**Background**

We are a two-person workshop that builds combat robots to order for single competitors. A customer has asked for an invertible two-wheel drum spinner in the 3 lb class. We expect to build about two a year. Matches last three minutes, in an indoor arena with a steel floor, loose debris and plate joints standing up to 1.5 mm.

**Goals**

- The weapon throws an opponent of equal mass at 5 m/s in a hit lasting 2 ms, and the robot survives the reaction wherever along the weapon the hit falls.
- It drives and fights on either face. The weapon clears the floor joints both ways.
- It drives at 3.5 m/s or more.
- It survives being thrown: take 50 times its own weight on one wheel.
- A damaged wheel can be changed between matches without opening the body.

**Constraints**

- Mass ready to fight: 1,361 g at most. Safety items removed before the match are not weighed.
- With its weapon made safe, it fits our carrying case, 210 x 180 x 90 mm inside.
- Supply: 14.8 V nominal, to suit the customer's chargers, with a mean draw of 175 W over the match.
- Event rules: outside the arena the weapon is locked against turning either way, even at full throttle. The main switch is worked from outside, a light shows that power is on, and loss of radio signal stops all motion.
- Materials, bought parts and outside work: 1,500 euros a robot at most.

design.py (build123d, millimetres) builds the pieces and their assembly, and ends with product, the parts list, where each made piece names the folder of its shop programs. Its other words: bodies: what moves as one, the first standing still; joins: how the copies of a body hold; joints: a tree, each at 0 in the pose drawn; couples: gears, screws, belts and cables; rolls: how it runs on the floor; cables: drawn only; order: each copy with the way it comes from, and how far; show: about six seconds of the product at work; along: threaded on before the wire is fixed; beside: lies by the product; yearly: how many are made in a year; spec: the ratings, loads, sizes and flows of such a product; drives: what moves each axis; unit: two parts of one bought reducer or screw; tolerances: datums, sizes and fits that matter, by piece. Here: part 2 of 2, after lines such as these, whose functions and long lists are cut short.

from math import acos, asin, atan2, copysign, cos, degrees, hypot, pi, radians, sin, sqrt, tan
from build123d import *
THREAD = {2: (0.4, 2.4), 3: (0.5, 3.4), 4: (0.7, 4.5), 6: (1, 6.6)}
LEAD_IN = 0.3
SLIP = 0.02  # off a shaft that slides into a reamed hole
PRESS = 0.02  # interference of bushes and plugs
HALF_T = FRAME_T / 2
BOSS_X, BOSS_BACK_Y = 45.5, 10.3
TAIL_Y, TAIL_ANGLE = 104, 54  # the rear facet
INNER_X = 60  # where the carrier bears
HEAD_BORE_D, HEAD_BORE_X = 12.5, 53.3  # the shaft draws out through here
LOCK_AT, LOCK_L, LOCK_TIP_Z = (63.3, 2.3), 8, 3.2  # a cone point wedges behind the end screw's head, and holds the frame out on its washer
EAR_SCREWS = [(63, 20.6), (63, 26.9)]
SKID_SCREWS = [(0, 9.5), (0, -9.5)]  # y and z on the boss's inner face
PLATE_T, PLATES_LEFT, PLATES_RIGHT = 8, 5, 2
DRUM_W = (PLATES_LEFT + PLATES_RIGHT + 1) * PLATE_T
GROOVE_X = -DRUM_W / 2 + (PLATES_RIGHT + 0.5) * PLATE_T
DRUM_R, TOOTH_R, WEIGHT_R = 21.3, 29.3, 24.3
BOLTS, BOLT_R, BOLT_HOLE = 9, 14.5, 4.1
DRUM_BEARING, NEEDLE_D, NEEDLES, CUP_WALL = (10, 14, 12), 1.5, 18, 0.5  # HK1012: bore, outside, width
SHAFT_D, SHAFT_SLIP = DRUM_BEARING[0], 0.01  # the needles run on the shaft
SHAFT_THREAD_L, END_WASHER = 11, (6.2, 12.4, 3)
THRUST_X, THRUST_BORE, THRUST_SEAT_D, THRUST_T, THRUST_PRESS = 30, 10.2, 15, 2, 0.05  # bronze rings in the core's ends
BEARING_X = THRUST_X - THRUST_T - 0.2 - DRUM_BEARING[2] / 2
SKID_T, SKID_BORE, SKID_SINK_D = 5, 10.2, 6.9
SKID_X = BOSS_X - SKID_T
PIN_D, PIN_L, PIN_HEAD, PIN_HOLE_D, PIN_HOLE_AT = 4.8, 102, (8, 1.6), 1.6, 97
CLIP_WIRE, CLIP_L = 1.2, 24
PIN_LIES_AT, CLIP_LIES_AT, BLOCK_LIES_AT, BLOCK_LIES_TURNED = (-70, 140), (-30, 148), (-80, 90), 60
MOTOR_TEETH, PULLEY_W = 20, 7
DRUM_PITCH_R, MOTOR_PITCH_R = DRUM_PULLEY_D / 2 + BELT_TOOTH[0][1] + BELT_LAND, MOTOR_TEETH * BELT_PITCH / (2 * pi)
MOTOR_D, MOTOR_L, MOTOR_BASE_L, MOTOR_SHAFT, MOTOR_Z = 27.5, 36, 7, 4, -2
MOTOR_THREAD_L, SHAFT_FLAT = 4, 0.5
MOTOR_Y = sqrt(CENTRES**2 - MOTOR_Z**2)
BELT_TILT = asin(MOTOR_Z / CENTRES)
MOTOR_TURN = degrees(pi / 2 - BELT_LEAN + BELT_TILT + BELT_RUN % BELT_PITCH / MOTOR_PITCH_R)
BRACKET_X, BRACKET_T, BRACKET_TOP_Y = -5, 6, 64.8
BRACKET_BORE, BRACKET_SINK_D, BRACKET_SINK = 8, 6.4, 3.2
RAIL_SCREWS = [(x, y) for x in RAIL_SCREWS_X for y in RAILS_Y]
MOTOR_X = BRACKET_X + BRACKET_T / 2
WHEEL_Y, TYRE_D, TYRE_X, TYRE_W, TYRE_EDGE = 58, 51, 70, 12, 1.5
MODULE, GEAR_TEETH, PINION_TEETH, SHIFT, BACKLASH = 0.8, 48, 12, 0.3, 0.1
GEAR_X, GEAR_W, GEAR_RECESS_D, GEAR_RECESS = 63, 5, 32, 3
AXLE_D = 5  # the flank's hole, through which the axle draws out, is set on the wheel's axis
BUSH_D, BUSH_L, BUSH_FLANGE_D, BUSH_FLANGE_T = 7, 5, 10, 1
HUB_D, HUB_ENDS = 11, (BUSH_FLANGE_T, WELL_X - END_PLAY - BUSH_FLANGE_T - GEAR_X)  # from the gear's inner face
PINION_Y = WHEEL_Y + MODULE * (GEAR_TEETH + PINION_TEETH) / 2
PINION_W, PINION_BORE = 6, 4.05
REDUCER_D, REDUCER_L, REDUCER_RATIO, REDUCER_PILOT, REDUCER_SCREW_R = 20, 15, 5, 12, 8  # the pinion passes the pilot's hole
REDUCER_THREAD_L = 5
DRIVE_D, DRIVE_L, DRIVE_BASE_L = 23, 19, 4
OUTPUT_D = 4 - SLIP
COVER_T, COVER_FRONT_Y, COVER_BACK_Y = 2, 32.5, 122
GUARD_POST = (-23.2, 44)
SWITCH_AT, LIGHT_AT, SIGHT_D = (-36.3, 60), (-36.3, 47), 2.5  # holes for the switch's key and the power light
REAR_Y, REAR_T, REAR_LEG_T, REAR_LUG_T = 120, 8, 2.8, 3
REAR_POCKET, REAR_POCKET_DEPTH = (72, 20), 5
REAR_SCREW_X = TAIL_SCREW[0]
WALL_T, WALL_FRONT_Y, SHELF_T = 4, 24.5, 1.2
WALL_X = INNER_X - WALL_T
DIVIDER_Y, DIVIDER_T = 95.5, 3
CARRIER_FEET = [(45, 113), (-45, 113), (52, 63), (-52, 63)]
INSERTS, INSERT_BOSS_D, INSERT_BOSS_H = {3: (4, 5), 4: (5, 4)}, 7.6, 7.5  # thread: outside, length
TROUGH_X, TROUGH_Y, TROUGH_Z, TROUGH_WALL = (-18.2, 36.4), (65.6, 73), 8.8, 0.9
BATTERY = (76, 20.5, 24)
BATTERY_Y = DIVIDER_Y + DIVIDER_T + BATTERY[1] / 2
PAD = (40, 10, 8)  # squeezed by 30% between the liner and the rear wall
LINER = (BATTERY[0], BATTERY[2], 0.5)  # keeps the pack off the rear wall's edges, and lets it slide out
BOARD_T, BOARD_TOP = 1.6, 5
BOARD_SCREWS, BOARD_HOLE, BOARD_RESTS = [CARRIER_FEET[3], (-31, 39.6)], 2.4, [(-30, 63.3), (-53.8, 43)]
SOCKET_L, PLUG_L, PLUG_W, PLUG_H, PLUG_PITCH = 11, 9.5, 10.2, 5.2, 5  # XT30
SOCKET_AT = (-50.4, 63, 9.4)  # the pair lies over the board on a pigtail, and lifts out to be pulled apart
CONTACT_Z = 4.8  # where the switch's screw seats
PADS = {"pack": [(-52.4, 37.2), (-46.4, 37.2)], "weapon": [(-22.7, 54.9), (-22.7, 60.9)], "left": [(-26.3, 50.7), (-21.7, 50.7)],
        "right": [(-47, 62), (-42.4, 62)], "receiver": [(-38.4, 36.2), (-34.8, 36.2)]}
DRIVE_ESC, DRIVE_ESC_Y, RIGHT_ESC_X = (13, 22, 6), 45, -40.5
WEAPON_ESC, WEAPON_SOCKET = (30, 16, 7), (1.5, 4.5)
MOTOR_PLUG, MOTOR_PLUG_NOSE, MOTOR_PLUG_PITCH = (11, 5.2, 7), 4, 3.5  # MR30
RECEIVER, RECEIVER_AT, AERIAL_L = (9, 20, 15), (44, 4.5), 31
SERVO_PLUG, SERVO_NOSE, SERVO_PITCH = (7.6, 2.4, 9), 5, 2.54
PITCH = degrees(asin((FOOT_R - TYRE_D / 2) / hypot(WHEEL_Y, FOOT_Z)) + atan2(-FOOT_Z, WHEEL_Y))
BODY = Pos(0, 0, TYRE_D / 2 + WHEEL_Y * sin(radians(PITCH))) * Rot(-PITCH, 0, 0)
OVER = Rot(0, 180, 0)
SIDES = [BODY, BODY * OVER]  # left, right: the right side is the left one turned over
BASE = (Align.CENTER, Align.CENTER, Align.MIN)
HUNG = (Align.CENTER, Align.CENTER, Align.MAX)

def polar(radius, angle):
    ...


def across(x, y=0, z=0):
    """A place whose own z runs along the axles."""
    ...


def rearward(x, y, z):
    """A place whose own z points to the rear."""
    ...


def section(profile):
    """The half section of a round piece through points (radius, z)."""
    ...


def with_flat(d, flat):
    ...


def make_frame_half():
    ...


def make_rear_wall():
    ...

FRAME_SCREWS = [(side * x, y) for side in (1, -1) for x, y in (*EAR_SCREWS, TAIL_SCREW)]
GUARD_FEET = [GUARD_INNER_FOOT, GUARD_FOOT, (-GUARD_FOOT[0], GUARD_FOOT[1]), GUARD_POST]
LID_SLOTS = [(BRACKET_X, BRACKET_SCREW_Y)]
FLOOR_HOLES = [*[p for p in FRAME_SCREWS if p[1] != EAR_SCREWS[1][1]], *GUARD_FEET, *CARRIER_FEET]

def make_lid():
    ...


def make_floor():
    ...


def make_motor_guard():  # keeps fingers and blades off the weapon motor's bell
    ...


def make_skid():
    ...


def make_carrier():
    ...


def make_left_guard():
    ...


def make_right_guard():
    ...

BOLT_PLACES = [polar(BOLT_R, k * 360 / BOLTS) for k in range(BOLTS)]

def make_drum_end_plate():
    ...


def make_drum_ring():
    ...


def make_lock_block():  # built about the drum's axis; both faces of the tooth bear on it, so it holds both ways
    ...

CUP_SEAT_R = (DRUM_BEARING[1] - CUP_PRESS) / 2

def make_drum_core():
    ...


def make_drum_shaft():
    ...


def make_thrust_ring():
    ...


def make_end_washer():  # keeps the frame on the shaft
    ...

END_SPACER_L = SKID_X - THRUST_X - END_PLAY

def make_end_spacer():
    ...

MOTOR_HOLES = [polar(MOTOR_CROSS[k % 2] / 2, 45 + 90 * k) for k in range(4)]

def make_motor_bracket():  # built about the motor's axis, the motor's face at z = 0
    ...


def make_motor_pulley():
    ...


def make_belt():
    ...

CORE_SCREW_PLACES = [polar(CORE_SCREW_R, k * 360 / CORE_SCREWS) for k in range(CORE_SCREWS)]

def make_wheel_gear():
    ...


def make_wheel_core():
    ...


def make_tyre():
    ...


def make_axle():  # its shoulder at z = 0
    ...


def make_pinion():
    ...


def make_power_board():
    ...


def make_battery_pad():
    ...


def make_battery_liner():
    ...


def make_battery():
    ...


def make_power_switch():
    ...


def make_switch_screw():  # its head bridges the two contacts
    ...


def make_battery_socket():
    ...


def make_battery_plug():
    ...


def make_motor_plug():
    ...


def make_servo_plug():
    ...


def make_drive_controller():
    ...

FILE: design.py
def make_weapon_controller():
    with BuildPart() as controller:
        Box(*WEAPON_ESC, align=HUNG)
        fillet(controller.edges().filter_by(Axis.X), 1)
        with Locations(WEAPON_SOCKET):
            Box(MOTOR_PLUG[0] - 1.6, MOTOR_PLUG[1] - 1.6, MOTOR_PLUG_NOSE, align=HUNG, mode=Mode.SUBTRACT)
    return controller.part


CHANNELS = [(k - 1.5) * SERVO_PITCH for k in range(4)]


def make_receiver():
    with BuildPart() as receiver:
        Box(*RECEIVER)
        fillet(receiver.edges().filter_by(Axis.Y), 0.8)
        with Locations(*[rearward(0, RECEIVER[1] / 2, z) for z in CHANNELS]):
            Box(SERVO_PLUG[0] - 0.6, SERVO_PLUG[1] - 0.6, SERVO_NOSE, align=HUNG, mode=Mode.SUBTRACT)
        with Locations(across(-RECEIVER[0] / 2, 2 - RECEIVER[1] / 2, 6)):  # the aerial lies behind the plastic guard
            Cylinder(0.5, AERIAL_L, align=HUNG)
    return receiver.part


def make_weapon_motor_base():
    with BuildPart() as base:
        Cone(11.3, MOTOR_D / 2, 5, align=BASE)
        with Locations((0, 0, 5)):
            Cylinder(MOTOR_D / 2, MOTOR_BASE_L - 5, align=BASE)
        Cylinder(5, MOTOR_L - 7, align=BASE)
        Hole(MOTOR_SHAFT / 2 + 0.02)
        with Locations(MOTOR_HOLES):
            Cylinder(3 / 2, MOTOR_THREAD_L, align=BASE, mode=Mode.SUBTRACT)
    return base.part


def stator(outside, bore, length):
    with BuildPart() as wound:
        with BuildSketch():
            Circle(outside / 2)
            with PolarLocations(outside / 2, 12):
                Rectangle(outside / 4, 1, mode=Mode.SUBTRACT)
            Circle(bore / 2, mode=Mode.SUBTRACT)
        extrude(amount=length)
    return wound.part


def make_weapon_stator():
    return stator(22, 10, MOTOR_L - MOTOR_BASE_L - 9)


def make_weapon_rotor():
    inner_end, shaft_end = MOTOR_L - 4, GROOVE_X - PULLEY_W / 2 - MOTOR_X
    with BuildPart() as rotor:
        revolve(section([(0, inner_end), (11.3, inner_end), (11.3, MOTOR_BASE_L + 0.5), (MOTOR_D / 2, MOTOR_BASE_L + 0.5),
                         (MOTOR_D / 2, MOTOR_L - 2.5), (MOTOR_D / 2 - 2.5, MOTOR_L), (0, MOTOR_L)]), Axis.Z)
        with PolarLocations(7.5, 5):
            Hole(2.4)
        with Locations((0, 0, shaft_end)):
            Cylinder((MOTOR_SHAFT - SLIP) / 2, inner_end - shaft_end, align=BASE)
        with Locations((MOTOR_SHAFT - SHAFT_FLAT, 0, shaft_end)):
            Box(MOTOR_SHAFT, MOTOR_SHAFT, PULLEY_W, align=BASE, mode=Mode.SUBTRACT)
    return rotor.part


def make_reducer_case():  # with the motor's base; the mounting face at z = 0
    with BuildPart() as case:
        Cylinder(REDUCER_D / 2, REDUCER_L + DRIVE_BASE_L, align=HUNG)
        Cylinder(REDUCER_PILOT / 2, 2, align=BASE)
        Cylinder(3.5, REDUCER_L + DRIVE_L - 4, align=HUNG)
        Hole(1.02)
        with Locations((0, 0, 2)):
            Cylinder(OUTPUT_D / 2 + 0.02, 10, align=HUNG, mode=Mode.SUBTRACT)
        with Locations((0, REDUCER_SCREW_R), (0, -REDUCER_SCREW_R)):
            Cylinder(2 / 2, REDUCER_THREAD_L, align=HUNG, mode=Mode.SUBTRACT)
    return case.part


def make_reducer_output():
    end = GEAR_X + (GEAR_W + PINION_W) / 2 - WALL_X
    with BuildPart() as output:
        with Locations((0, 0, -7.9)):
            Cylinder(OUTPUT_D / 2, end - PINION_W + 7.9, align=BASE)
        with BuildSketch(Plane.XY.offset(end)):
            add(with_flat(OUTPUT_D, SHAFT_FLAT))
        extrude(amount=-PINION_W)
    return output.part


def make_drive_stator():
    return stator(18, 7, DRIVE_L - DRIVE_BASE_L - 6)


def make_drive_rotor():
    end, mouth = -REDUCER_L - DRIVE_L, -REDUCER_L - DRIVE_BASE_L - 0.5
    with BuildPart() as rotor:
        revolve(section([(0, end), (DRIVE_D / 2 - 1.5, end), (DRIVE_D / 2, end + 1.5), (DRIVE_D / 2, mouth), (9.3, mouth), (9.3, end + 2.5),
                         (1, end + 2.5), (1, -8.5), (0, -8.5)]), Axis.Z)
        with PolarLocations(6, 5):
            Hole(2)
    return rotor.part


# ---------------------------------------------------------------- standard parts

def socket_screw(d, length, head, key, key_depth, point=0.12):
    """head: its outline (radius, z) from the bearing face up."""
    tip, top = point * d, head[-1][1] if head else 0
    with BuildPart() as screw:
        revolve(section([(0, -length), (d / 2 - tip, -length), (d / 2, tip - length), (d / 2, 0), *head, (0, top)]), Axis.Z)
        with BuildSketch(Plane.XY.offset(top)):
            RegularPolygon(key / 2, 6, major_radius=False)
        extrude(amount=-key_depth, mode=Mode.SUBTRACT)
    return screw.part


def make_cap_screw(d, length):  # ISO 4762
    head, key = {2: (3.8, 1.5), 3: (5.5, 2.5), 4: (7, 3), 6: (10, 5)}[d]
    return socket_screw(d, length, [(head / 2, 0), (head / 2, 0.9 * d), (head / 2 - 0.08 * d, d)], key, 0.55 * d)


def make_button_screw(d, length):  # ISO 7380
    r, head, height, key = d / 2, 0.95 * d, 0.55 * d, {3: 2, 4: 2.5}[d]
    rim, crown, tip = (head, d / 12), (0.4 * d, height), 0.12 * d
    with BuildPart() as screw:
        with BuildSketch(Plane.XZ):
            with BuildLine():
                Polyline(crown, (0, height), (0, -length), (r - tip, -length), (r, tip - length), (r, 0), (head, 0), rim)
                RadiusArc(rim, crown, -d)
            make_face()
        revolve(axis=Axis.Z)
        with BuildSketch(Plane.XY.offset(height)):
            RegularPolygon(key / 2, 6, major_radius=False)
        extrude(amount=-d / 3, mode=Mode.SUBTRACT)
    return screw.part


SUNK_HEAD_D = 6.7


def make_sunk_screw(length):  # ISO 10642, M3
    with BuildPart() as screw:
        revolve(section([(0, -length), (1.15, -length), (1.5, 0.35 - length), (1.5, 1.5 - SUNK_HEAD_D / 2), (SUNK_HEAD_D / 2, 0), (0, 0)]), Axis.Z)
        with BuildSketch():
            RegularPolygon(1, 6, major_radius=False)
        extrude(amount=-1.1, mode=Mode.SUBTRACT)
    return screw.part


def make_set_screw(d, length):  # ISO 4026
    return socket_screw(d, length, [], d / 2, 0.6 * d)


def make_lock_screw():  # ISO 4027, M4
    return socket_screw(4, LOCK_L, [], 2, 2.4, point=0.45)


def make_tapping_screw(d, length):
    head, height = {2.2: (4.2, 1.8), 2.9: (5.5, 2.4)}[d]
    with BuildPart() as screw:
        revolve(section([(0, -length), (d / 10, -length), (d / 2, 0.8 * d - length), (d / 2, 0), (head / 2, 0), (head / 2, height / 2),
                         (head / 3, height), (0, height)]), Axis.Z)
        with Locations((0, 0, height)), PolarLocations(0, 2, angular_range=180):
            Box(head / 2, head / 8, height / 2, align=HUNG, mode=Mode.SUBTRACT)
    return screw.part


def make_lock_nut():  # ISO 10511, M4
    with BuildPart() as nut:
        with BuildSketch():
            RegularPolygon(3.5, 6, major_radius=False, rotation=30)
        extrude(amount=3.2)
        with Locations((0, 0, 3.2)):
            Cone(3.3, 2.8, 1.8, align=BASE)
        Hole(4 / 2)
    return nut.part


def ring(bore, outside, width, align=BASE):
    with BuildPart() as body:
        Cylinder(outside / 2, width, align=align)
        Hole(bore / 2)
    return body.part


def make_washer():  # ISO 7089, M3
    return ring(3.2, 7, WASHER_T)


def make_insert(d):
    return ring(d, *INSERTS[d], HUNG)


def make_needle_cup():
    bore, outside, width = DRUM_BEARING
    with BuildPart() as cup:
        Cylinder(outside / 2, width)
        fillet(cup.edges().filter_by(GeomType.CIRCLE), 0.8 * CUP_WALL)
        Cylinder(outside / 2 - CUP_WALL, width - 2 * CUP_WALL, mode=Mode.SUBTRACT)
        Hole(bore / 2 + 0.2 * NEEDLE_D)
    return cup.part


def make_needles():
    middle, room = (SHAFT_D + NEEDLE_D) / 2, DRUM_BEARING[2] - 2 * CUP_WALL
    with BuildPart() as needles:
        Cylinder(middle + 0.25 * NEEDLE_D, room - 0.2)  # the cage
        Hole(middle - 0.2 * NEEDLE_D)
        with PolarLocations(middle, NEEDLES):
            Cylinder(NEEDLE_D / 2 - 0.01, room - 1.2)
    return needles.part


def make_wheel_bush():  # the flange stands on z = 0; it is sold oversize
    with BuildPart() as bush:
        Cylinder((BUSH_D + PRESS) / 2, BUSH_L - BUSH_FLANGE_T, align=HUNG)
        chamfer(bush.edges().group_by(Axis.Z)[0], LEAD_IN)
        Cylinder(BUSH_FLANGE_D / 2, BUSH_FLANGE_T, align=BASE)
        with Locations((0, 0, BUSH_FLANGE_T)):
            CounterSinkHole((AXLE_D + SLIP) / 2, AXLE_D / 2 + 0.5, counter_sink_angle=90)
    return bush.part


def make_lock_pin():
    with BuildPart() as pin:
        Cylinder(PIN_D / 2, PIN_L, align=BASE)
        chamfer(pin.edges().group_by(Axis.Z)[-1], 0.8)
        Cylinder(PIN_HEAD[0] / 2, PIN_HEAD[1], align=HUNG)
        with Locations(rearward(0, 0, PIN_HOLE_AT)):
            Cylinder(PIN_HOLE_D / 2, 2 * PIN_D, mode=Mode.SUBTRACT)
    return pin.part


def make_lock_clip():
    grip, loop, bend, y = (PIN_D + CLIP_WIRE) / 2, 2.4 * CLIP_WIRE, 2 * CLIP_WIRE, 3.2 * CLIP_WIRE
    x = sqrt((grip + bend) ** 2 - y**2)  # the bends before and behind the pin have their centres at (-x, y) and (x, y)
    back = -x - sqrt((bend + loop) ** 2 - (y - loop) ** 2)
    f, g, tip = loop / (loop + bend), grip / (grip + bend), CLIP_L + back - loop - CLIP_WIRE / 2
    with BuildPart() as clip:
        with BuildLine() as wire:
            Line((tip, 0), (back, 0))
            a = TangentArc((back, 0), (back - f * (x + back), loop + f * (y - loop)), tangent=(-1, 0))
            b = TangentArc(a @ 1, (-g * x, g * y), tangent=a % 1)
            c = TangentArc(b @ 1, (g * x, g * y), tangent=b % 1)
            TangentArc(c @ 1, (x + 0.77 * bend, y - 0.64 * bend), tangent=c % 1)
        with BuildSketch(Plane.YZ.offset(tip)):
            Circle(CLIP_WIRE / 2)
        sweep(path=wire.line)
    return clip.part


WASHER_T = 0.5
LID_Z = HALF_T + COVER_T
PLATES_X = [-DRUM_W / 2 + k * PLATE_T for k in range(PLATES_LEFT + PLATES_RIGHT + 1) if k != PLATES_RIGHT]
AT_MOTOR = BODY * across(MOTOR_X, MOTOR_Y, MOTOR_Z)
AT_PULLEY = BODY * across(GROOVE_X, MOTOR_Y, MOTOR_Z) * Rot(0, 0, MOTOR_TURN)
AT_GEAR, AT_TYRE, AT_REDUCER = across(GEAR_X, WHEEL_Y), across(TYRE_X, WHEEL_Y), across(WALL_X, PINION_Y)
MESH = Rot(0, 0, 180 / PINION_TEETH)
SHELF_Z = SHELF_T - HALF_T
LEFT_ESC_X = TROUGH_X[1] + DRIVE_ESC[2] / 2
AT_DRIVE_ESCS = [Pos(LEFT_ESC_X, DRIVE_ESC_Y, SHELF_Z + DRIVE_ESC[0] / 2) * Rot(0, 90, 0), Pos(RIGHT_ESC_X, DRIVE_ESC_Y, SHELF_Z + DRIVE_ESC[2] / 2)]
WEAPON_ESC_Y, WEAPON_ESC_TOP = DIVIDER_Y - WEAPON_ESC[1] / 2, WEAPON_ESC[2] - HALF_T
RECEIVER_X = WALL_X - RECEIVER[0] / 2
PIN_LEAN = degrees(atan2((PIN_HEAD[0] - PIN_D) / 2, PIN_L))

if __name__ == "__main__":
    frame_half, skid, end_plate, drum_ring = make_frame_half(), make_skid(), make_drum_end_plate(), make_drum_ring()
    end_spacer, thrust_ring, axle = make_end_spacer(), make_thrust_ring(), make_axle()
    wheel_gear, wheel_core, tyre, pinion = make_wheel_gear(), make_wheel_core(), make_tyre(), make_pinion()
    reducer_case, reducer_output, drive_stator, drive_rotor = make_reducer_case(), make_reducer_output(), make_drive_stator(), make_drive_rotor()
    drive_controller, motor_plug, servo_plug = make_drive_controller(), make_motor_plug(), make_servo_plug()
    cap_screw, cover_screw, washer, insert = make_cap_screw(3, 8), make_button_screw(3, 8), make_washer(), make_insert(3)
    drum_bolt, lock_nut, end_screw = make_cap_screw(4, 70), make_lock_nut(), make_cap_screw(6, 12)
    motor_screw, reducer_screw, lock_screw = make_cap_screw(3, 6), make_cap_screw(2, 8), make_lock_screw()
    core_screw, board_screw = make_tapping_screw(2.9, 9.5), make_tapping_screw(2.2, 6.5)
    end_washer, skid_screw, rear_screw, axle_insert = make_end_washer(), make_sunk_screw(10), make_button_screw(4, 10), make_insert(4)
    needle_cup, needles, wheel_bush = make_needle_cup(), make_needles(), make_wheel_bush()
    washered = [(*p, LID_Z) for p in (FRAME_SCREWS[2], FRAME_SCREWS[5], GUARD_POST, *LID_SLOTS)]
    under = [(*p, -LID_Z) for p in RAIL_SCREWS]
    assembly = Compound(children=[
        *[side * frame_half for side in SIDES],  # Frame half
        BODY * make_carrier(),  # Carrier-1
        BODY * make_rear_wall(),  # Rear wall-1
        *[side * rearward(REAR_SCREW_X, TAIL_Y + REAR_LUG_T, 0) * rear_screw for side in SIDES],  # Rear screw, thread lock
        BODY * Pos(0, 0, HALF_T) * make_lid(),  # Lid-1
        BODY * Pos(0, 0, -LID_Z) * make_floor(),  # Floor-1
        BODY * Pos(0, 0, -LID_Z) * make_motor_guard(),  # Motor guard-1
        BODY * make_left_guard(),  # Left guard-1
        BODY * make_right_guard(),  # Right guard-1
        *[BODY * across(x) * skid for x in (SKID_X, -BOSS_X)],  # Skid
        *[side * across(SKID_X + (SKID_SINK_D - SUNK_HEAD_D) / 2, *p) * OVER * skid_screw for side in SIDES for p in SKID_SCREWS],  # Skid screw, thread lock
        BODY * across(0) * make_drum_shaft(),  # Drum shaft-1
        *[side * across(SKID_X - END_SPACER_L) * end_spacer for side in SIDES],  # End spacer
        *[side * across(HEAD_BORE_X) * end_washer for side in SIDES],  # End washer
        *[side * across(HEAD_BORE_X + END_WASHER[2]) * end_screw for side in SIDES],  # End screw
        *[BODY * Pos(way * LOCK_AT[0], LOCK_AT[1], LOCK_TIP_Z + LOCK_L) * lock_screw for way in (1, -1)],  # Lock screw, thread lock
        *[side * across(BEARING_X) * needles for side in SIDES],  # Drum bearing needles
        *[side * across(BEARING_X) * needle_cup for side in SIDES],  # Drum bearing cup
        *[side * across(THRUST_X - THRUST_T) * thrust_ring for side in SIDES],  # Thrust ring
        *[BODY * across(x) * end_plate for x in (PLATES_X[-1], PLATES_X[0])],  # Drum end plate
        *[BODY * across(x) * drum_ring for x in PLATES_X[1:-1]],  # Drum ring
        BODY * across(0) * make_drum_core(),  # Drum core-1
        *[BODY * across(DRUM_W / 2, *p) * drum_bolt for p in BOLT_PLACES],  # Drum bolt
        *[BODY * across(-DRUM_W / 2) * Rot(0, 0, k * 360 / BOLTS) * Pos(BOLT_R, 0) * OVER * lock_nut for k in range(BOLTS)],  # Drum nut
        BODY * across(GROOVE_X) * Rot(0, 0, degrees(BELT_TILT)) * make_belt(),  # Belt-1
        AT_MOTOR * make_motor_bracket(),  # Motor bracket-1
        AT_MOTOR * make_weapon_motor_base(),  # Weapon motor base-1
        AT_MOTOR * Pos(0, 0, MOTOR_BASE_L + 2) * make_weapon_stator(),  # Weapon stator-1
        AT_MOTOR * Rot(0, 0, MOTOR_TURN) * make_weapon_rotor(),  # Weapon rotor-1
        *[AT_MOTOR * Pos(*p, BRACKET_SINK - BRACKET_T) * OVER * motor_screw for p in MOTOR_HOLES],  # Motor screw, thread lock
        AT_PULLEY * make_motor_pulley(),  # Motor pulley-1
        AT_PULLEY * Pos(MOTOR_SHAFT / 2 - SHAFT_FLAT + 6, 0) * Rot(0, 90, 0) * make_set_screw(3, 6),  # Pulley screw, thread lock-1
        *[side * across(INNER_X, WHEEL_Y) * axle for side in SIDES],  # Axle
        *[side * across(WALL_X, WHEEL_Y) * OVER * axle_insert for side in SIDES],  # Axle insert
        *[side * AT_GEAR * end * wheel_bush for side in SIDES for end in (Pos(0, 0, HUB_ENDS[0]) * OVER, Pos(0, 0, HUB_ENDS[1]))],  # Wheel bush
        *[side * AT_GEAR * wheel_gear for side in SIDES],  # Wheel gear
        *[side * AT_TYRE * wheel_core for side in SIDES],  # Wheel core
        *[side * AT_TYRE * tyre for side in SIDES],  # Tyre
        *[side * AT_GEAR * Pos(*p, GEAR_RECESS) * OVER * core_screw for side in SIDES for p in CORE_SCREW_PLACES],  # Wheel screw
        *[side * AT_REDUCER * reducer_case for side in SIDES],  # Reducer case
        *[side * AT_REDUCER * MESH * reducer_output for side in SIDES],  # Reducer output
        *[side * AT_REDUCER * Pos(0, 0, 4 - REDUCER_L - DRIVE_L) * drive_stator for side in SIDES],  # Drive stator
        *[side * AT_REDUCER * drive_rotor for side in SIDES],  # Drive rotor
        *[side * across(INNER_X, PINION_Y, way * REDUCER_SCREW_R) * reducer_screw for side in SIDES for way in (1, -1)],  # Reducer screw, thread lock
        *[side * across(GEAR_X - (PINION_W - GEAR_W) / 2, PINION_Y) * MESH * pinion for side in SIDES],  # Pinion
        *[BODY * Pos(*p, -HALF_T) * OVER * insert for p in (*CARRIER_FEET, *GUARD_FEET)],  # Insert
        BODY * Pos(*GUARD_POST, HALF_T) * insert,  # Insert
        *[BODY * Pos(way * x, y, LID_Z) * cap_screw for way in (1, -1) for x, y in EAR_SCREWS],  # Ear screw, thread lock
        *[BODY * Pos(p) * washer for p in washered],  # Washer
        *[BODY * Pos(p) * OVER * washer for p in under],  # Washer
        *[BODY * Pos(p) * Pos(0, 0, WASHER_T) * cover_screw for p in washered],  # Cover screw, thread lock
        *[BODY * Pos(p) * OVER * Pos(0, 0, WASHER_T) * cover_screw for p in under],  # Cover screw, thread lock
        *[BODY * Pos(*p, -LID_Z) * OVER * cover_screw for p in FLOOR_HOLES],  # Cover screw, thread lock
        BODY * Pos(0, BATTERY_Y, SHELF_Z) * make_battery(),  # Battery-1
        BODY * rearward(0, REAR_Y + REAR_POCKET_DEPTH - PAD[2], 0) * make_battery_pad(),  # Battery pad-1
        BODY * rearward(0, BATTERY_Y + BATTERY[1] / 2, SHELF_Z + LINER[1] / 2) * make_battery_liner(),  # Battery liner-1
        BODY * Pos(0, 0, BOARD_TOP - BOARD_T) * make_power_board(),  # Power board-1
        *[BODY * Pos(*p, BOARD_TOP) * board_screw for p in BOARD_SCREWS],  # Board screw
        BODY * Pos(*SWITCH_AT, BOARD_TOP) * make_power_switch(),  # Power switch-1
        BODY * Pos(*SWITCH_AT, BOARD_TOP + CONTACT_Z) * make_switch_screw(),  # Switch screw-1
        BODY * rearward(*SOCKET_AT) * make_battery_socket(),  # Battery socket-1
        BODY * rearward(*SOCKET_AT) * make_battery_plug(),  # Battery plug-1
        *[BODY * place * drive_controller for place in AT_DRIVE_ESCS],  # Drive controller
        BODY * Pos(0, WEAPON_ESC_Y, WEAPON_ESC_TOP) * make_weapon_controller(),  # Weapon controller-1
        *[BODY * place * rearward(0, DRIVE_ESC[1] / 2, 0) * motor_plug for place in AT_DRIVE_ESCS],  # Motor plug
        BODY * Pos(0, WEAPON_ESC_Y, WEAPON_ESC_TOP) * Pos(*WEAPON_SOCKET) * motor_plug,  # Motor plug
        BODY * Pos(RECEIVER_X, *RECEIVER_AT) * make_receiver(),  # Receiver-1
        *[BODY * rearward(RECEIVER_X, RECEIVER_AT[0] + RECEIVER[1] / 2, RECEIVER_AT[1] + z) * servo_plug for z in CHANNELS],  # Servo plug
        Pos(*PIN_LIES_AT, PIN_HEAD[0] / 2) * Rot(0, 90 + PIN_LEAN, 0) * make_lock_pin(),  # Lock pin-1
        Pos(*CLIP_LIES_AT, CLIP_WIRE / 2) * make_lock_clip(),  # Lock clip-1
        Pos(*BLOCK_LIES_AT) * Rot(0, 0, BLOCK_LIES_TURNED) * make_lock_block(),  # Lock block-1
    ])


def at(x, y, z):
    return list((BODY * Pos(x, y, z)).position)


def way(x, y, z):
    return list((Rot(-PITCH, 0, 0) * Pos(Vector(x, y, z).normalized())).position)


def copies(name, *numbers):
    return [f"{name}-{n}" for n in numbers]


def made(folder, material, finish, **more):
    return {"folder": folder, "material": material, "finish": finish, **more}


def unit(name, material, finish, grams, **more):
    return {"bought": name, "material": material, "finish": finish, "grams": grams, **more}


def thread(d, start, end, male=False):
    return {"male": male, "d": d, "pitch": THREAD[d][0], "from": list(start), "to": list(end)}


def put(*names, **how):
    return {"put": list(names), **how}


def step(names, direction, travel):
    return {"put": names if isinstance(names, list) else [names], "from": way(*direction), "travel": travel}


def moves(name, *legs):
    """Straight moves (direction, travel), from the piece's place outward."""
    return {"put": [name], "path": [[travel * v for v in way(*direction)] for direction, travel in legs]}


def lead(d, colour, *points):
    return {"d": d, "finish": f"{colour} rubber", "through": [["chassis", at(*p), way(*heading)] for p, heading in points]}


LEFT, RIGHT, UP, DOWN, FORE, AFT = (1, 0, 0), (-1, 0, 0), (0, 0, 1), (0, 0, -1), (0, -1, 0), (0, 1, 0)
HANDS = [(1, "left", LEFT, RIGHT), (2, "right", RIGHT, LEFT)]
ALUMINIUM, STEEL, ORANGE, BLACK = "aluminium 7075-T6", "wear steel 450 HB", "#ff5a14 paint", "#151517 anodised"
ALLOY_STEEL, CASE_STEEL, BRONZE = "alloy steel 42CrMo4", "case-hardening steel 16MnCr5", "phosphor bronze"
LAMINATE = "phenolic laminate"
WEAPON_MOTOR = "brushless outrunner motor 2216 (28 x 36), 2400 KV, 14.8 V 30 A, sensorless"
GEAR_MOTOR = "brushless outrunner motor 1806, 2300 KV, 14.8 V 8 A, sensorless, with planetary gearbox 5:1"

NEEDLE_BEARING = "drawn cup needle bearing HK1012, 10 x 14 x 12"  # 6.95 kN static; oiled before each match, it runs to 20,800 rpm
MAIN_SWITCH = "screw-operated main power switch, 40 A"
VOLTS, WEAPON_KV, DRIVE_KV = 14.8, 2400, 2300
BELT_RATIO, SPUR_RATIO = DRUM_PITCH_R / MOTOR_PITCH_R, GEAR_TEETH / PINION_TEETH
ALL_BOLTS = range(1, BOLTS + 1)


def wheel_steps(n, name, out, inward):
    """A wheel drops into its well, and its axle goes in through the flank; both come out with the covers on."""
    return [
        {"group": f"{name} wheel", "steps": [
            put(f"Wheel gear-{n}"), step(f"Wheel bush-{2 * n - 1}", inward, 8), step(f"Wheel bush-{2 * n}", out, 8),
            {"group": f"tyre {n}", "steps": [put(f"Wheel core-{n}"), put(f"Tyre-{n}", in_place="poured")]},
            step(f"@tyre {n}", out, 20), step(copies("Wheel screw", 3 * n - 2, 3 * n - 1, 3 * n), inward, 15)]},
        moves(f"@{name} wheel", (FORE, 1.45), (UP, 45)),
        step(f"Axle-{n}", out, 40)]  # with thread lock


def drive_steps(n, out, inward):
    return [
        {"group": f"gear motor {n}", "steps": [put(f"Reducer case-{n}", f"Reducer output-{n}", f"Drive stator-{n}", f"Drive rotor-{n}"),
                                              step(f"Pinion-{n}", out, 10)]},
        moves(f"@gear motor {n}", (inward, 28), (DOWN, 30)),
        step(copies("Reducer screw, thread lock", 2 * n - 1, 2 * n), out, 12)]


def side_steps(n, name, out, inward):
    return [
        {"group": f"{name} side", "steps": [
            put(f"Frame half-{n}"), step(f"Skid-{n}", inward, 8), step(copies("Skid screw, thread lock", 2 * n - 1, 2 * n), inward, 12)]},
        step(f"@{name} side", out, 45)]


# Rails:
#   14.8 V (16.8 V charged), 39 A at most, from the pack through the XT30, the 40 A fuse and the switch on the power board;
#   5 V, 40 mA, from the board's regulator to the receiver. The signal leads return through the board's ground.
# Weapon motor, 30 A: 45 A controller, 16 AWG pair from the board, three 18 AWG phases, receiver channel 3.
# Left and right drive motors, 4.5 A each: 20 A controllers, 22 AWG pairs, three 24 AWG phases each, channels 1 and 2.
# Power light: on the board, behind the switch. The switch cuts all drives; loss of signal stops them.
# The controllers are set to these currents, and cut off at 3.2 V a cell.
# The pack has no protection of its own; it is taken out and charged through a balance lead, which is left off
# Controllers, pigtail and receiver lead are soldered to the board on the bench. The drive controllers lift out on their leads to be plugged.
BOARD_UNDER, WEAPON_ESC_FRONT = BOARD_TOP - BOARD_T, DIVIDER_Y - WEAPON_ESC[1]
LEFT_ESC_TOP, RIGHT_ESC_TOP = SHELF_Z + DRIVE_ESC[0], SHELF_Z + DRIVE_ESC[2]
SERVO_END = RECEIVER_AT[0] + RECEIVER[1] / 2 + SERVO_PLUG[2]
PHASE_END = DRIVE_ESC[1] / 2 + MOTOR_PLUG[2]
LOW_LANE, HIGH_LANE = TROUGH_Z + TROUGH_WALL + 0.7, HALF_T - 1
POLES = list(enumerate(("red", "black")))
POLES_X = [SOCKET_AT[0] + (k - 0.5) * PLUG_PITCH for k, _ in POLES]


def drive_phase(side, place, k):
    x, pole = side * (WALL_X - REDUCER_L - DRIVE_BASE_L / 2 + 1.3 * k), (place * Pos(side * k * MOTOR_PLUG_PITCH, PHASE_END, 0)).position
    y, z = polar(1, 140)  # the leads leave the motor's base forward and upward
    return lead(1.2, "black", ((x, PINION_Y + y * REDUCER_D / 2, z * REDUCER_D / 2), (0, y, z)), ((x, pole.Y + 5, 3.6), DOWN),
                ((x, pole.Y + 5, pole.Z + 4.5), DOWN), (pole, FORE))


CABLES = [
    *[lead(2.6, colour, ((-BATTERY[0] / 2, 104.8 - 2.7 * k, 9.5), RIGHT), ((POLES_X[k], DIVIDER_Y - 2, 10.5), (0, -1, 0.15)),
           ((POLES_X[k], PINION_Y, 11.5), FORE), ((POLES_X[k], SOCKET_AT[1] + PLUG_L, SOCKET_AT[2]), (0, -1, -0.2))) for k, colour in POLES],
    *[lead(2.6, colour, ((*PADS["pack"][k], BOARD_TOP), (0, 0.5, 1)), ((POLES_X[k], SOCKET_AT[1] - SOCKET_L, SOCKET_AT[2]), (0, 1, -0.15)))
      for k, colour in POLES],
    lead(2.6, "red", ((*PADS["weapon"][0], BOARD_UNDER), DOWN), ((-21, 65, -8.5), (0.35, 1, -0.1)), ((-12, WEAPON_ESC_FRONT, -9.5), (0.5, 1, 0))),
    lead(2.6, "black", ((*PADS["weapon"][1], BOARD_UNDER), DOWN), ((-19.5, 68.7, -4.5), (0.45, 1, 0.1)), ((-12, 84, WEAPON_ESC_TOP), (0.3, 0.7, -0.7))),
    *[lead(2.2, "black", ((MOTOR_X + MOTOR_BASE_L / 2, MOTOR_Y + MOTOR_D / 2 - 0.5 * abs(k), MOTOR_Z + k * MOTOR_PLUG_PITCH), AFT),
           ((WEAPON_SOCKET[0] + k * MOTOR_PLUG_PITCH, 85, 8), AFT),
           ((WEAPON_SOCKET[0] + k * MOTOR_PLUG_PITCH, WEAPON_ESC_Y + WEAPON_SOCKET[1], WEAPON_ESC_TOP + MOTOR_PLUG[2]), DOWN)) for k in (-1, 0, 1)],
    *[lead(1.6, colour, ((*PADS["right"][k], BOARD_UNDER), DOWN), ((-45.5 + 3 * k, 52, -3), FORE), ((-45 + 3 * k, 37, RIGHT_ESC_TOP), (0, -1, -1)))
      for k, colour in POLES],
    *[lead(1.6, colour, ((*PADS["left"][k], BOARD_TOP), UP), ((-25.5 + 1.8 * k, 61, HIGH_LANE), AFT), ((-17, 70.2 - 1.8 * k, HIGH_LANE), LEFT),
           ((36.5, 70.2 - 1.8 * k, HIGH_LANE), LEFT), ((44.6 - 1.8 * k, 61, HIGH_LANE - 1), (0, -1, -0.2)),
           ((LEFT_ESC_X + 1.2 - 2.4 * k, 38, LEFT_ESC_TOP), DOWN)) for k, colour in POLES],
    *[drive_phase(side, place, k) for side, place in zip((1, -1), AT_DRIVE_ESCS) for k in (-1, 0, 1)],
    *[lead(1, colour, ((*PADS["receiver"][k], BOARD_TOP), UP), ((-34 + 1.6 * k, 44, HIGH_LANE + 0.2), (0.4, 1, 0)),
           ((-30.2 + 1.1 * k, 63, HIGH_LANE + 0.2), AFT), ((-25.3, 68.4 - 1.05 * k, 11.2), (1, 0.05, -0.45)), ((-17, 68.15 - 1.05 * k, LOW_LANE), LEFT),
           ((38, 68.15 - 1.05 * k, LOW_LANE), LEFT), ((47, 68 - 1.1 * k, 8.8), (1, -0.1, -0.15)),
           ((RECEIVER_X + 1.3 - SERVO_PITCH * k, SERVO_END, RECEIVER_AT[1] + CHANNELS[3]), FORE)) for k, colour in POLES],
    lead(1.2, "orange", ((RECEIVER_X, SERVO_END, RECEIVER_AT[1] + CHANNELS[2]), AFT), ((46, 70.3, 7), (-1, 0.1, 0.4)), ((37, 70.8, LOW_LANE), RIGHT),
         ((16, 70.8, LOW_LANE), RIGHT), ((10, 77, LOW_LANE), AFT), ((12, 86, WEAPON_ESC_TOP), DOWN)),
    lead(1.2, "orange", ((RECEIVER_X, SERVO_END, RECEIVER_AT[1] + CHANNELS[1]), AFT), ((46, 68.8, 5), (-1, 0.1, 0.5)), ((37, 69.3, LOW_LANE), RIGHT),
         ((-18, 69.3, LOW_LANE), RIGHT), ((-24.5, 67, 3), (-0.3, -0.4, -1)), ((-26.5, 58, -2.5), (-0.3, -1, 0)), ((-35, 48, -1), (-0.6, -1, 0)),
         ((-38.5, 41, RIGHT_ESC_TOP), DOWN)),
    lead(1.2, "orange", ((RECEIVER_X, SERVO_END, RECEIVER_AT[1] + CHANNELS[0]), AFT), ((47.3, 67.3, 1.5), (-1, 0, 0.2)), ((43, 62.5, 3.5), (-0.2, -1, 0.2)),
         ((LEFT_ESC_X, 46, LEFT_ESC_TOP), (0, -0.5, -1))),
]

product = {
    "name": "Drum spinner combat robot",
    "yearly": 2,
    "pieces": {
        "Frame half": made("frame_half", ALUMINIUM, "#6f7376 anodised"),
        "Carrier": made("carrier", "PA12", "#151517 plastic"),
        "Rear wall": made("rear_wall", ALUMINIUM, "#6f7376 anodised"),
        "Lid": made("lid", LAMINATE, "#3c3f42 plastic"),
        "Floor": made("floor", LAMINATE, "#3c3f42 plastic"),
        "Motor guard": made("motor_guard", "PA12", "#151517 plastic"),
        "Left guard": made("left_guard", "PA12", "#a01418 plastic"),
        "Right guard": made("right_guard", "PA12", "#a01418 plastic"),
        "Skid": made("skid", ALUMINIUM, BLACK),
        "Drum shaft": made("drum_shaft", CASE_STEEL, "steel"),
        "Thrust ring": made("thrust_ring", BRONZE, "bronze"),
        "End spacer": made("end_spacer", ALUMINIUM, BLACK),
        "End washer": made("end_washer", ALUMINIUM, BLACK),
        "Drum end plate": made("drum_end_plate", STEEL, ORANGE),
        "Drum ring": made("drum_ring", STEEL, ORANGE),
        "Drum core": made("drum_core", ALUMINIUM, "aluminium"),
        "Motor bracket": made("motor_bracket", ALUMINIUM, "aluminium"),
        "Motor pulley": made("motor_pulley", ALUMINIUM, "aluminium"),
        "Axle": made("axle", ALLOY_STEEL, "blackened steel"),
        "Wheel gear": made("wheel_gear", ALUMINIUM, "#6b5a48 anodised"),
        "Wheel core": made("wheel_core", "PA12", "#151517 plastic"),
        "Tyre": made("tyre", "rubber", "#38393a rubber"),  # polyurethane, cast cold on the printed core
        "Pinion": made("pinion", ALLOY_STEEL, "blackened steel"),
        "Power board": made("power_board", "FR4", "green"),
        "Battery pad": made("battery_pad", "foam", "black foam"),
        "Battery liner": made("battery_liner", "PET", "black plastic"),
        "Lock block": made("lock_block", "PA12", "#a01418 plastic"),
        "Belt": unit("timing belt HTD 3M, 3 mm pitch, 6 wide, endless, 201 long, 67 teeth", "rubber", "black rubber", 2.7, flexible=True),
        "Weapon motor base": unit(WEAPON_MOTOR, "aluminium", "black anodised", 11, threads=[thread(3, (*p, 0), (*p, MOTOR_THREAD_L)) for p in MOTOR_HOLES]),
        "Weapon stator": unit(WEAPON_MOTOR, "copper on silicon steel", "copper", 31),
        "Weapon rotor": unit(WEAPON_MOTOR, "aluminium and steel", "grey anodised", 30),
        "Reducer case": unit(GEAR_MOTOR, "aluminium and steel", "aluminium", 19,
                             threads=[thread(2, (0, y, 0), (0, y, -REDUCER_THREAD_L)) for y in (REDUCER_SCREW_R, -REDUCER_SCREW_R)]),
        "Reducer output": unit(GEAR_MOTOR, "steel", "steel", 1.9),
        "Drive stator": unit(GEAR_MOTOR, "copper on silicon steel", "copper", 7),
        "Drive rotor": unit(GEAR_MOTOR, "aluminium and steel", "grey anodised", 8),
        "Battery": unit("lithium polymer battery pack 4S, 14.8 V 0.75 Ah, 80C", "plastic", "#2850a0 plastic", 80),
        "Power switch": unit(MAIN_SWITCH, "nylon", "white plastic", 2, threads=[thread(2, (0, 0, CONTACT_Z), (0, 0, 0))]),
        "Switch screw": unit(MAIN_SWITCH, "steel", "zinc steel", 0.2, threads=[thread(2, (0, 0, 0), (0, 0, -4), male=True)]),
        "Battery socket": unit("XT30U-M cable socket, 40 A peak", "nylon", "yellow plastic", 1),
        "Battery plug": unit("XT30U-F plug, 40 A peak", "nylon", "yellow plastic", 1),
        "Motor plug": unit("MR30 three-pole plug, 30 A peak", "nylon", "yellow plastic", 1),
        "Servo plug": unit("three-pole servo plug, 2.54 pitch", "nylon", "black plastic", 0.3),
        "Drive controller": unit("reversible sensorless brushless speed controller, 4S 20 A", "FR4", "#1d6b48 plastic", 4.5),
        "Weapon controller": unit("reversible sensorless brushless speed controller, 4S 45 A", "FR4", "#202022 plastic", 9),
        "Receiver": unit("2.4 GHz radio receiver with failsafe, 5 V 40 mA", "plastic", "#303034 plastic", 3.5),
        "Drum bearing cup": unit(NEEDLE_BEARING, "case-hardened sheet steel", "bright steel", 2.64),
        "Drum bearing needles": unit(NEEDLE_BEARING, "bearing steel 100Cr6 needles in a steel cage", "bright steel", 2.16),
        "Wheel bush": unit("flanged composite bush 5 x 7 x 5, flange 10", "mild steel strip with sintered bronze and PTFE lining", "tin-plated steel", 0.95),
        "Lock pin": unit("clevis pin 3/16 x 4 in, 1.6 mm cross hole", "aluminium", "#c0281e anodised", 5.2),
        "Lock clip": unit("R-clip 1.2 mm, for 4 to 6 mm pin, zinc-plated", "spring steel", "zinc steel", 0.5),
        "Drum bolt": {"bought": "ISO4762 M4x70", "finish": "blackened steel"},
        "Drum nut": {"bought": "ISO10511 M4", "finish": "zinc steel"},
        "End screw": {"bought": "ISO4762 M6x12", "finish": "blackened steel"},
        "Lock screw, thread lock": unit("cone point set screw ISO 4027 M4 x 8", "steel", "blackened steel", 0.55,
                                        threads=[thread(4, (0, 0, 0), (0, 0, 1.8 - LOCK_L), male=True)]),
        "Pulley screw, thread lock": {"bought": "ISO4026 M3x6", "finish": "blackened steel"},
        "Motor screw, thread lock": {"bought": "ISO4762 M3x6", "finish": "blackened steel"},
        "Reducer screw, thread lock": {"bought": "ISO4762 M2x8", "finish": "blackened steel"},
        "Skid screw, thread lock": {"bought": "ISO10642 M3x10", "finish": "blackened steel"},
        "Rear screw, thread lock": {"bought": "ISO7380 M4x10", "finish": "blackened steel"},
        "Ear screw, thread lock": {"bought": "ISO4762 M3x8", "finish": "blackened steel"},
        "Cover screw, thread lock": {"bought": "ISO7380 M3x8", "finish": "blackened steel"},
        "Washer": {"bought": "ISO7089 M3", "finish": "blackened steel"},
        "Wheel screw": {"bought": "TAPPING 2.9x9.5"},
        "Board screw": {"bought": "TAPPING 2.2x6.5"},
        "Insert": {"bought": "INSERT M3x5"},
        "Axle insert": {"bought": "INSERT M4x4"},
    },
    "beside": ["Lock pin-1", "Lock clip-1", "Lock block-1"],
    "bodies": {
        "chassis": ["Frame half-1"],
        "drum": ["Drum core-1", *copies("Drum end plate", 1, 2), *copies("Drum ring", 1, 2, 3, 4, 5), *copies("Drum bearing cup", 1, 2),
                 *copies("Thrust ring", 1, 2), *copies("Drum bolt", *ALL_BOLTS), *copies("Drum nut", *ALL_BOLTS)],
        "switch screw": ["Switch screw-1"],
        "weapon rotor": ["Weapon rotor-1", "Motor pulley-1", "Pulley screw, thread lock-1"],
        **{f"{name} wheel": [f"Wheel gear-{n}", f"Wheel core-{n}", f"Tyre-{n}", *copies("Wheel bush", 2 * n - 1, 2 * n),
                             *copies("Wheel screw", 3 * n - 2, 3 * n - 1, 3 * n)] for n, name, *_ in HANDS},
        **{f"{name} pinion": [f"Reducer output-{n}", f"Pinion-{n}"] for n, name, *_ in HANDS},
        **{f"{name} rotor": [f"Drive rotor-{n}"] for n, name, *_ in HANDS},
    },
    "joins": [
        *[[f"{name}-{n}", "Drum core-1", "press"] for name in ("Drum bearing cup", "Thrust ring") for n in (1, 2)],
        *[[f"Wheel bush-{n}", f"Wheel gear-{(n + 1) // 2}", "press"] for n in (1, 2, 3, 4)],
        *[[f"Tyre-{n}", f"Wheel core-{n}", "overmould"] for n in (1, 2)],
        *[[f"Pinion-{n}", f"Reducer output-{n}", "glue"] for n in (1, 2)],  # retaining compound on the flat shaft
        # The inserts are knurled, and are pressed in hot
        *[[name, "Carrier-1", "press"] for name in (*copies("Insert", 1, 2, 3, 4), *copies("Axle insert", 1, 2))],
        *[[name, "Left guard-1", "press"] for name in copies("Insert", 5, 6)],
        *[[name, "Right guard-1", "press"] for name in copies("Insert", 7, 8, 9)],
        # Controllers, receiver and pad stick on double-sided tape, and peel off to be changed
        *[[name, "Carrier-1", "glue"] for name in (*copies("Drive controller", 1, 2), "Receiver-1")],
        ["Weapon controller-1", "Floor-1", "glue"],
        *[["Battery pad-1", name, "glue"] for name in ("Rear wall-1", "Battery liner-1")],
        ["Motor guard-1", "Floor-1", "glue"],
        ["Power switch-1", "Power board-1", "solder"],
        # The plugs hold by their sprung contacts, and pull out by hand
        ["Battery plug-1", "Battery socket-1", "press"],
        *[[f"Motor plug-{n}", f"Drive controller-{n}", "press"] for n in (1, 2)],
        ["Motor plug-3", "Weapon controller-1", "press"],
        *[[name, "Receiver-1", "press"] for name in copies("Servo plug", 1, 2, 3, 4)],
    ],
    "joints": [
        {"name": "drum", "type": "hinge", "on": "chassis", "moves": "drum", "at": at(0, 0, 0), "axis": RIGHT},
        {"name": "weapon rotor", "type": "hinge", "on": "chassis", "moves": "weapon rotor", "at": at(MOTOR_X, MOTOR_Y, MOTOR_Z), "axis": RIGHT},
        *[{"name": f"{name} {part}", "type": "hinge", "on": "chassis", "moves": f"{name} {part}", "at": at(out[0] * x, y, 0), "axis": LEFT}
          for _, name, out, _ in HANDS
          for part, x, y in [("wheel", TYRE_X + TYRE_W / 2, WHEEL_Y), ("pinion", WALL_X, PINION_Y), ("rotor", WALL_X - REDUCER_L, PINION_Y)]],
        # Drawn closed; a hex key through the lid backs it off two turns, and the lid keeps it from coming out.
        {"name": "main switch", "type": "screw", "on": "chassis", "moves": "switch screw", "at": at(*SWITCH_AT, BOARD_TOP + CONTACT_Z),
         "axis": way(*UP), "pitch": THREAD[2][0], "range": [0, 720]},
    ],
    "couples": [
        {"follows": "weapon rotor", "drive": "drum", "between": ["Motor pulley-1", "Drum core-1"], "belt": "Belt-1"},
        *[{"follows": f"{name} pinion", "drive": f"{name} wheel", "ratio": -SPUR_RATIO, "between": [f"Pinion-{n}", f"Wheel gear-{n}"]}
          for n, name, *_ in HANDS],
        *[{"follows": f"{name} rotor", "drive": f"{name} pinion", "ratio": REDUCER_RATIO, "between": [f"Drive rotor-{n}", f"Reducer output-{n}"], "unit": True}
          for n, name, *_ in HANDS],
    ],
    # Speeds are those without load; the tyres slip at 0.10 to 0.17 N m, before the peak is reached.
    "drives": [
        {"joint": "drum", "by": ["Weapon stator-1", "Weapon rotor-1"], "rated": 0.12, "peak": 0.23, "speed": 6 * VOLTS * WEAPON_KV / BELT_RATIO},
        *[{"joint": f"{name} wheel", "by": [f"Drive stator-{n}", f"Drive rotor-{n}"], "rated": 0.15, "peak": 0.3,
           "speed": 6 * VOLTS * DRIVE_KV / (REDUCER_RATIO * SPUR_RATIO)} for n, name, *_ in HANDS],
    ],
    # It also steers, by the difference of its wheels, and drives upside down on the skids' horns
    "rolls": {"along": FORE, "wheels": [["left wheel", "Tyre-1"], ["right wheel", "Tyre-2"]]},
    "tolerances": {"Drum core": {"features": [{"at": [CUP_SEAT_R, 0, side * BEARING_X], "size": "H6"} for side in (1, -1)]}},
    "cables": CABLES,
    "order": [
        put("Carrier-1"),
        step(copies("Insert", 1, 2, 3, 4), DOWN, 8),
        *[step(f"Axle insert-{n}", inward, 6) for n, _, _, inward in HANDS],
        *drive_steps(1, LEFT, RIGHT),
        *drive_steps(2, RIGHT, LEFT),
        {"group": "floor", "steps": [put("Floor-1"), step("Motor guard-1", DOWN, 5)]},
        step("@floor", DOWN, 25),
        step(copies("Cover screw, thread lock", 17, 18, 19, 20), DOWN, 12),
        *side_steps(*HANDS[0]),
        *side_steps(*HANDS[1]),
        step(copies("Cover screw, thread lock", 9, 10, 11, 12), DOWN, 12),
        {"group": "rear wall", "steps": [put("Rear wall-1"), step("Battery pad-1", FORE, 8), step("Battery liner-1", FORE, 5)]},
        step("@rear wall", AFT, 25),
        step(copies("Rear screw, thread lock", 1, 2), AFT, 12),
        *wheel_steps(*HANDS[0]),
        *wheel_steps(*HANDS[1]),
        {"group": "core", "steps": [
            put("Drum core-1"),
            *[step([f"Drum bearing cup-{n}", f"Drum bearing needles-{n}"], out, 18) for n, _, out, _ in HANDS],
            *[step(f"Thrust ring-{n}", out, 6) for n, _, out, _ in HANDS]]},
        # The bolts go in first, and guide the plates. The nuts take 3 N m, crosswise.
        # The drum is then balanced on its own bearings to 2 g mm, by grinding the counterweight or the tooth's top, and its paint is touched up.
        {"group": "drum", "steps": [
            put("Drum end plate-1"), step(copies("Drum bolt", *ALL_BOLTS), LEFT, 75),
            *[step(f"Drum ring-{n}", RIGHT, 65) for n in (5, 4, 3, 2)], step("@core", RIGHT, 72),
            step("Drum ring-1", RIGHT, 25), step("Drum end plate-2", RIGHT, 16), step(copies("Drum nut", *ALL_BOLTS), RIGHT, 10),
            *[step(f"End spacer-{n}", out, 10) for n, _, out, _ in HANDS]]},
        step("@drum", FORE, 50),
        put("Belt-1", in_place="wound"),  # endless: looped over the drum before the drum goes in
        step("Drum shaft-1", LEFT, 145),
        *[step(f"End {part}-{n}", out, 45) for n, _, out, _ in HANDS for part in ("washer", "screw")],  # 6 N m
        step(copies("Lock screw, thread lock", 1, 2), UP, 12),
        {"group": "weapon motor", "steps": [
            put("Motor bracket-1"), step(["Weapon motor base-1", "Weapon stator-1", "Weapon rotor-1"], LEFT, 30),
            step(copies("Motor screw, thread lock", 1, 2, 3, 4), RIGHT, 15), step("Motor pulley-1", RIGHT, 10),
            step("Pulley screw, thread lock-1", (0, *polar(1, MOTOR_TURN)), 10)]},
        moves("@weapon motor", ((0, -1, 1), 4.3), (FORE, 5), (UP, 30)),
        step(copies("Washer", 5, 6, 7, 8), DOWN, 5),
        step(copies("Cover screw, thread lock", 5, 6, 7, 8), DOWN, 12),
        {"group": "left guard", "steps": [put("Left guard-1"), step(copies("Insert", 5, 6), DOWN, 8)]},
        step("@left guard", UP, 45),
        {"group": "right guard", "steps": [put("Right guard-1"), step(copies("Insert", 7, 8), DOWN, 8), step("Insert-9", UP, 8)]},
        step("@right guard", UP, 45),
        step(copies("Cover screw, thread lock", 13, 14, 15, 16), DOWN, 12),
        *[{"group": f"controller {n}", "steps": [put(f"Drive controller-{n}"), step(f"Motor plug-{n}", AFT, 6)]} for n in (1, 2)],
        *[step(name, UP, 30) for name in ("@controller 1", "@controller 2", "Weapon controller-1")],
        step("Motor plug-3", UP, 25),
        {"group": "receiver", "steps": [put("Receiver-1"), step(copies("Servo plug", 1, 3), AFT, 8), step(copies("Servo plug", 2, 4), AFT, 8)]},
        step("@receiver", UP, 20),
        {"group": "board", "steps": [put("Power board-1"), step(["Power switch-1", "Switch screw-1"], UP, 10)]},
        step("@board", UP, 15),
        step(copies("Board screw", 1, 2), UP, 15),
        step("Battery-1", UP, 30),
        {"group": "plug pair", "steps": [put("Battery socket-1"), step("Battery plug-1", AFT, 8)]},
        step("@plug pair", UP, 15),
        step("Lid-1", UP, 25),
        step(copies("Washer", 1, 2, 3, 4), UP, 5),
        step([*copies("Cover screw, thread lock", 1, 2, 3, 4), *copies("Ear screw, thread lock", 1, 2, 3, 4)], UP, 12),
        step(["Lock pin-1", "Lock clip-1", "Lock block-1"], UP, 10),
    ],
    "show": [
        {"move": {"drum": 540}, "seconds": 1.5},
        {"move": {"drum": 2160, "roll": 200}, "seconds": 2.5, "steady": True},
        {"move": {"drum": 3240, "roll": 0}, "seconds": 2, "steady": True},
    ],
    # Watts is the mean over a match of three minutes, after which the robot cools with its pack out.
    # The load is a hit that throws an opponent of the same mass at 5 m/s within 2 ms.
    "spec": {"grams": 1361, "volts": VOLTS, "watts": 175, "run_hours": 0.05,
             "loads": [{"on": "Drum ring-2", "newtons": 3400, "way": list(DOWN), "at": at(-PLATE_T / 2, 0, DRUM_R)}]},
}
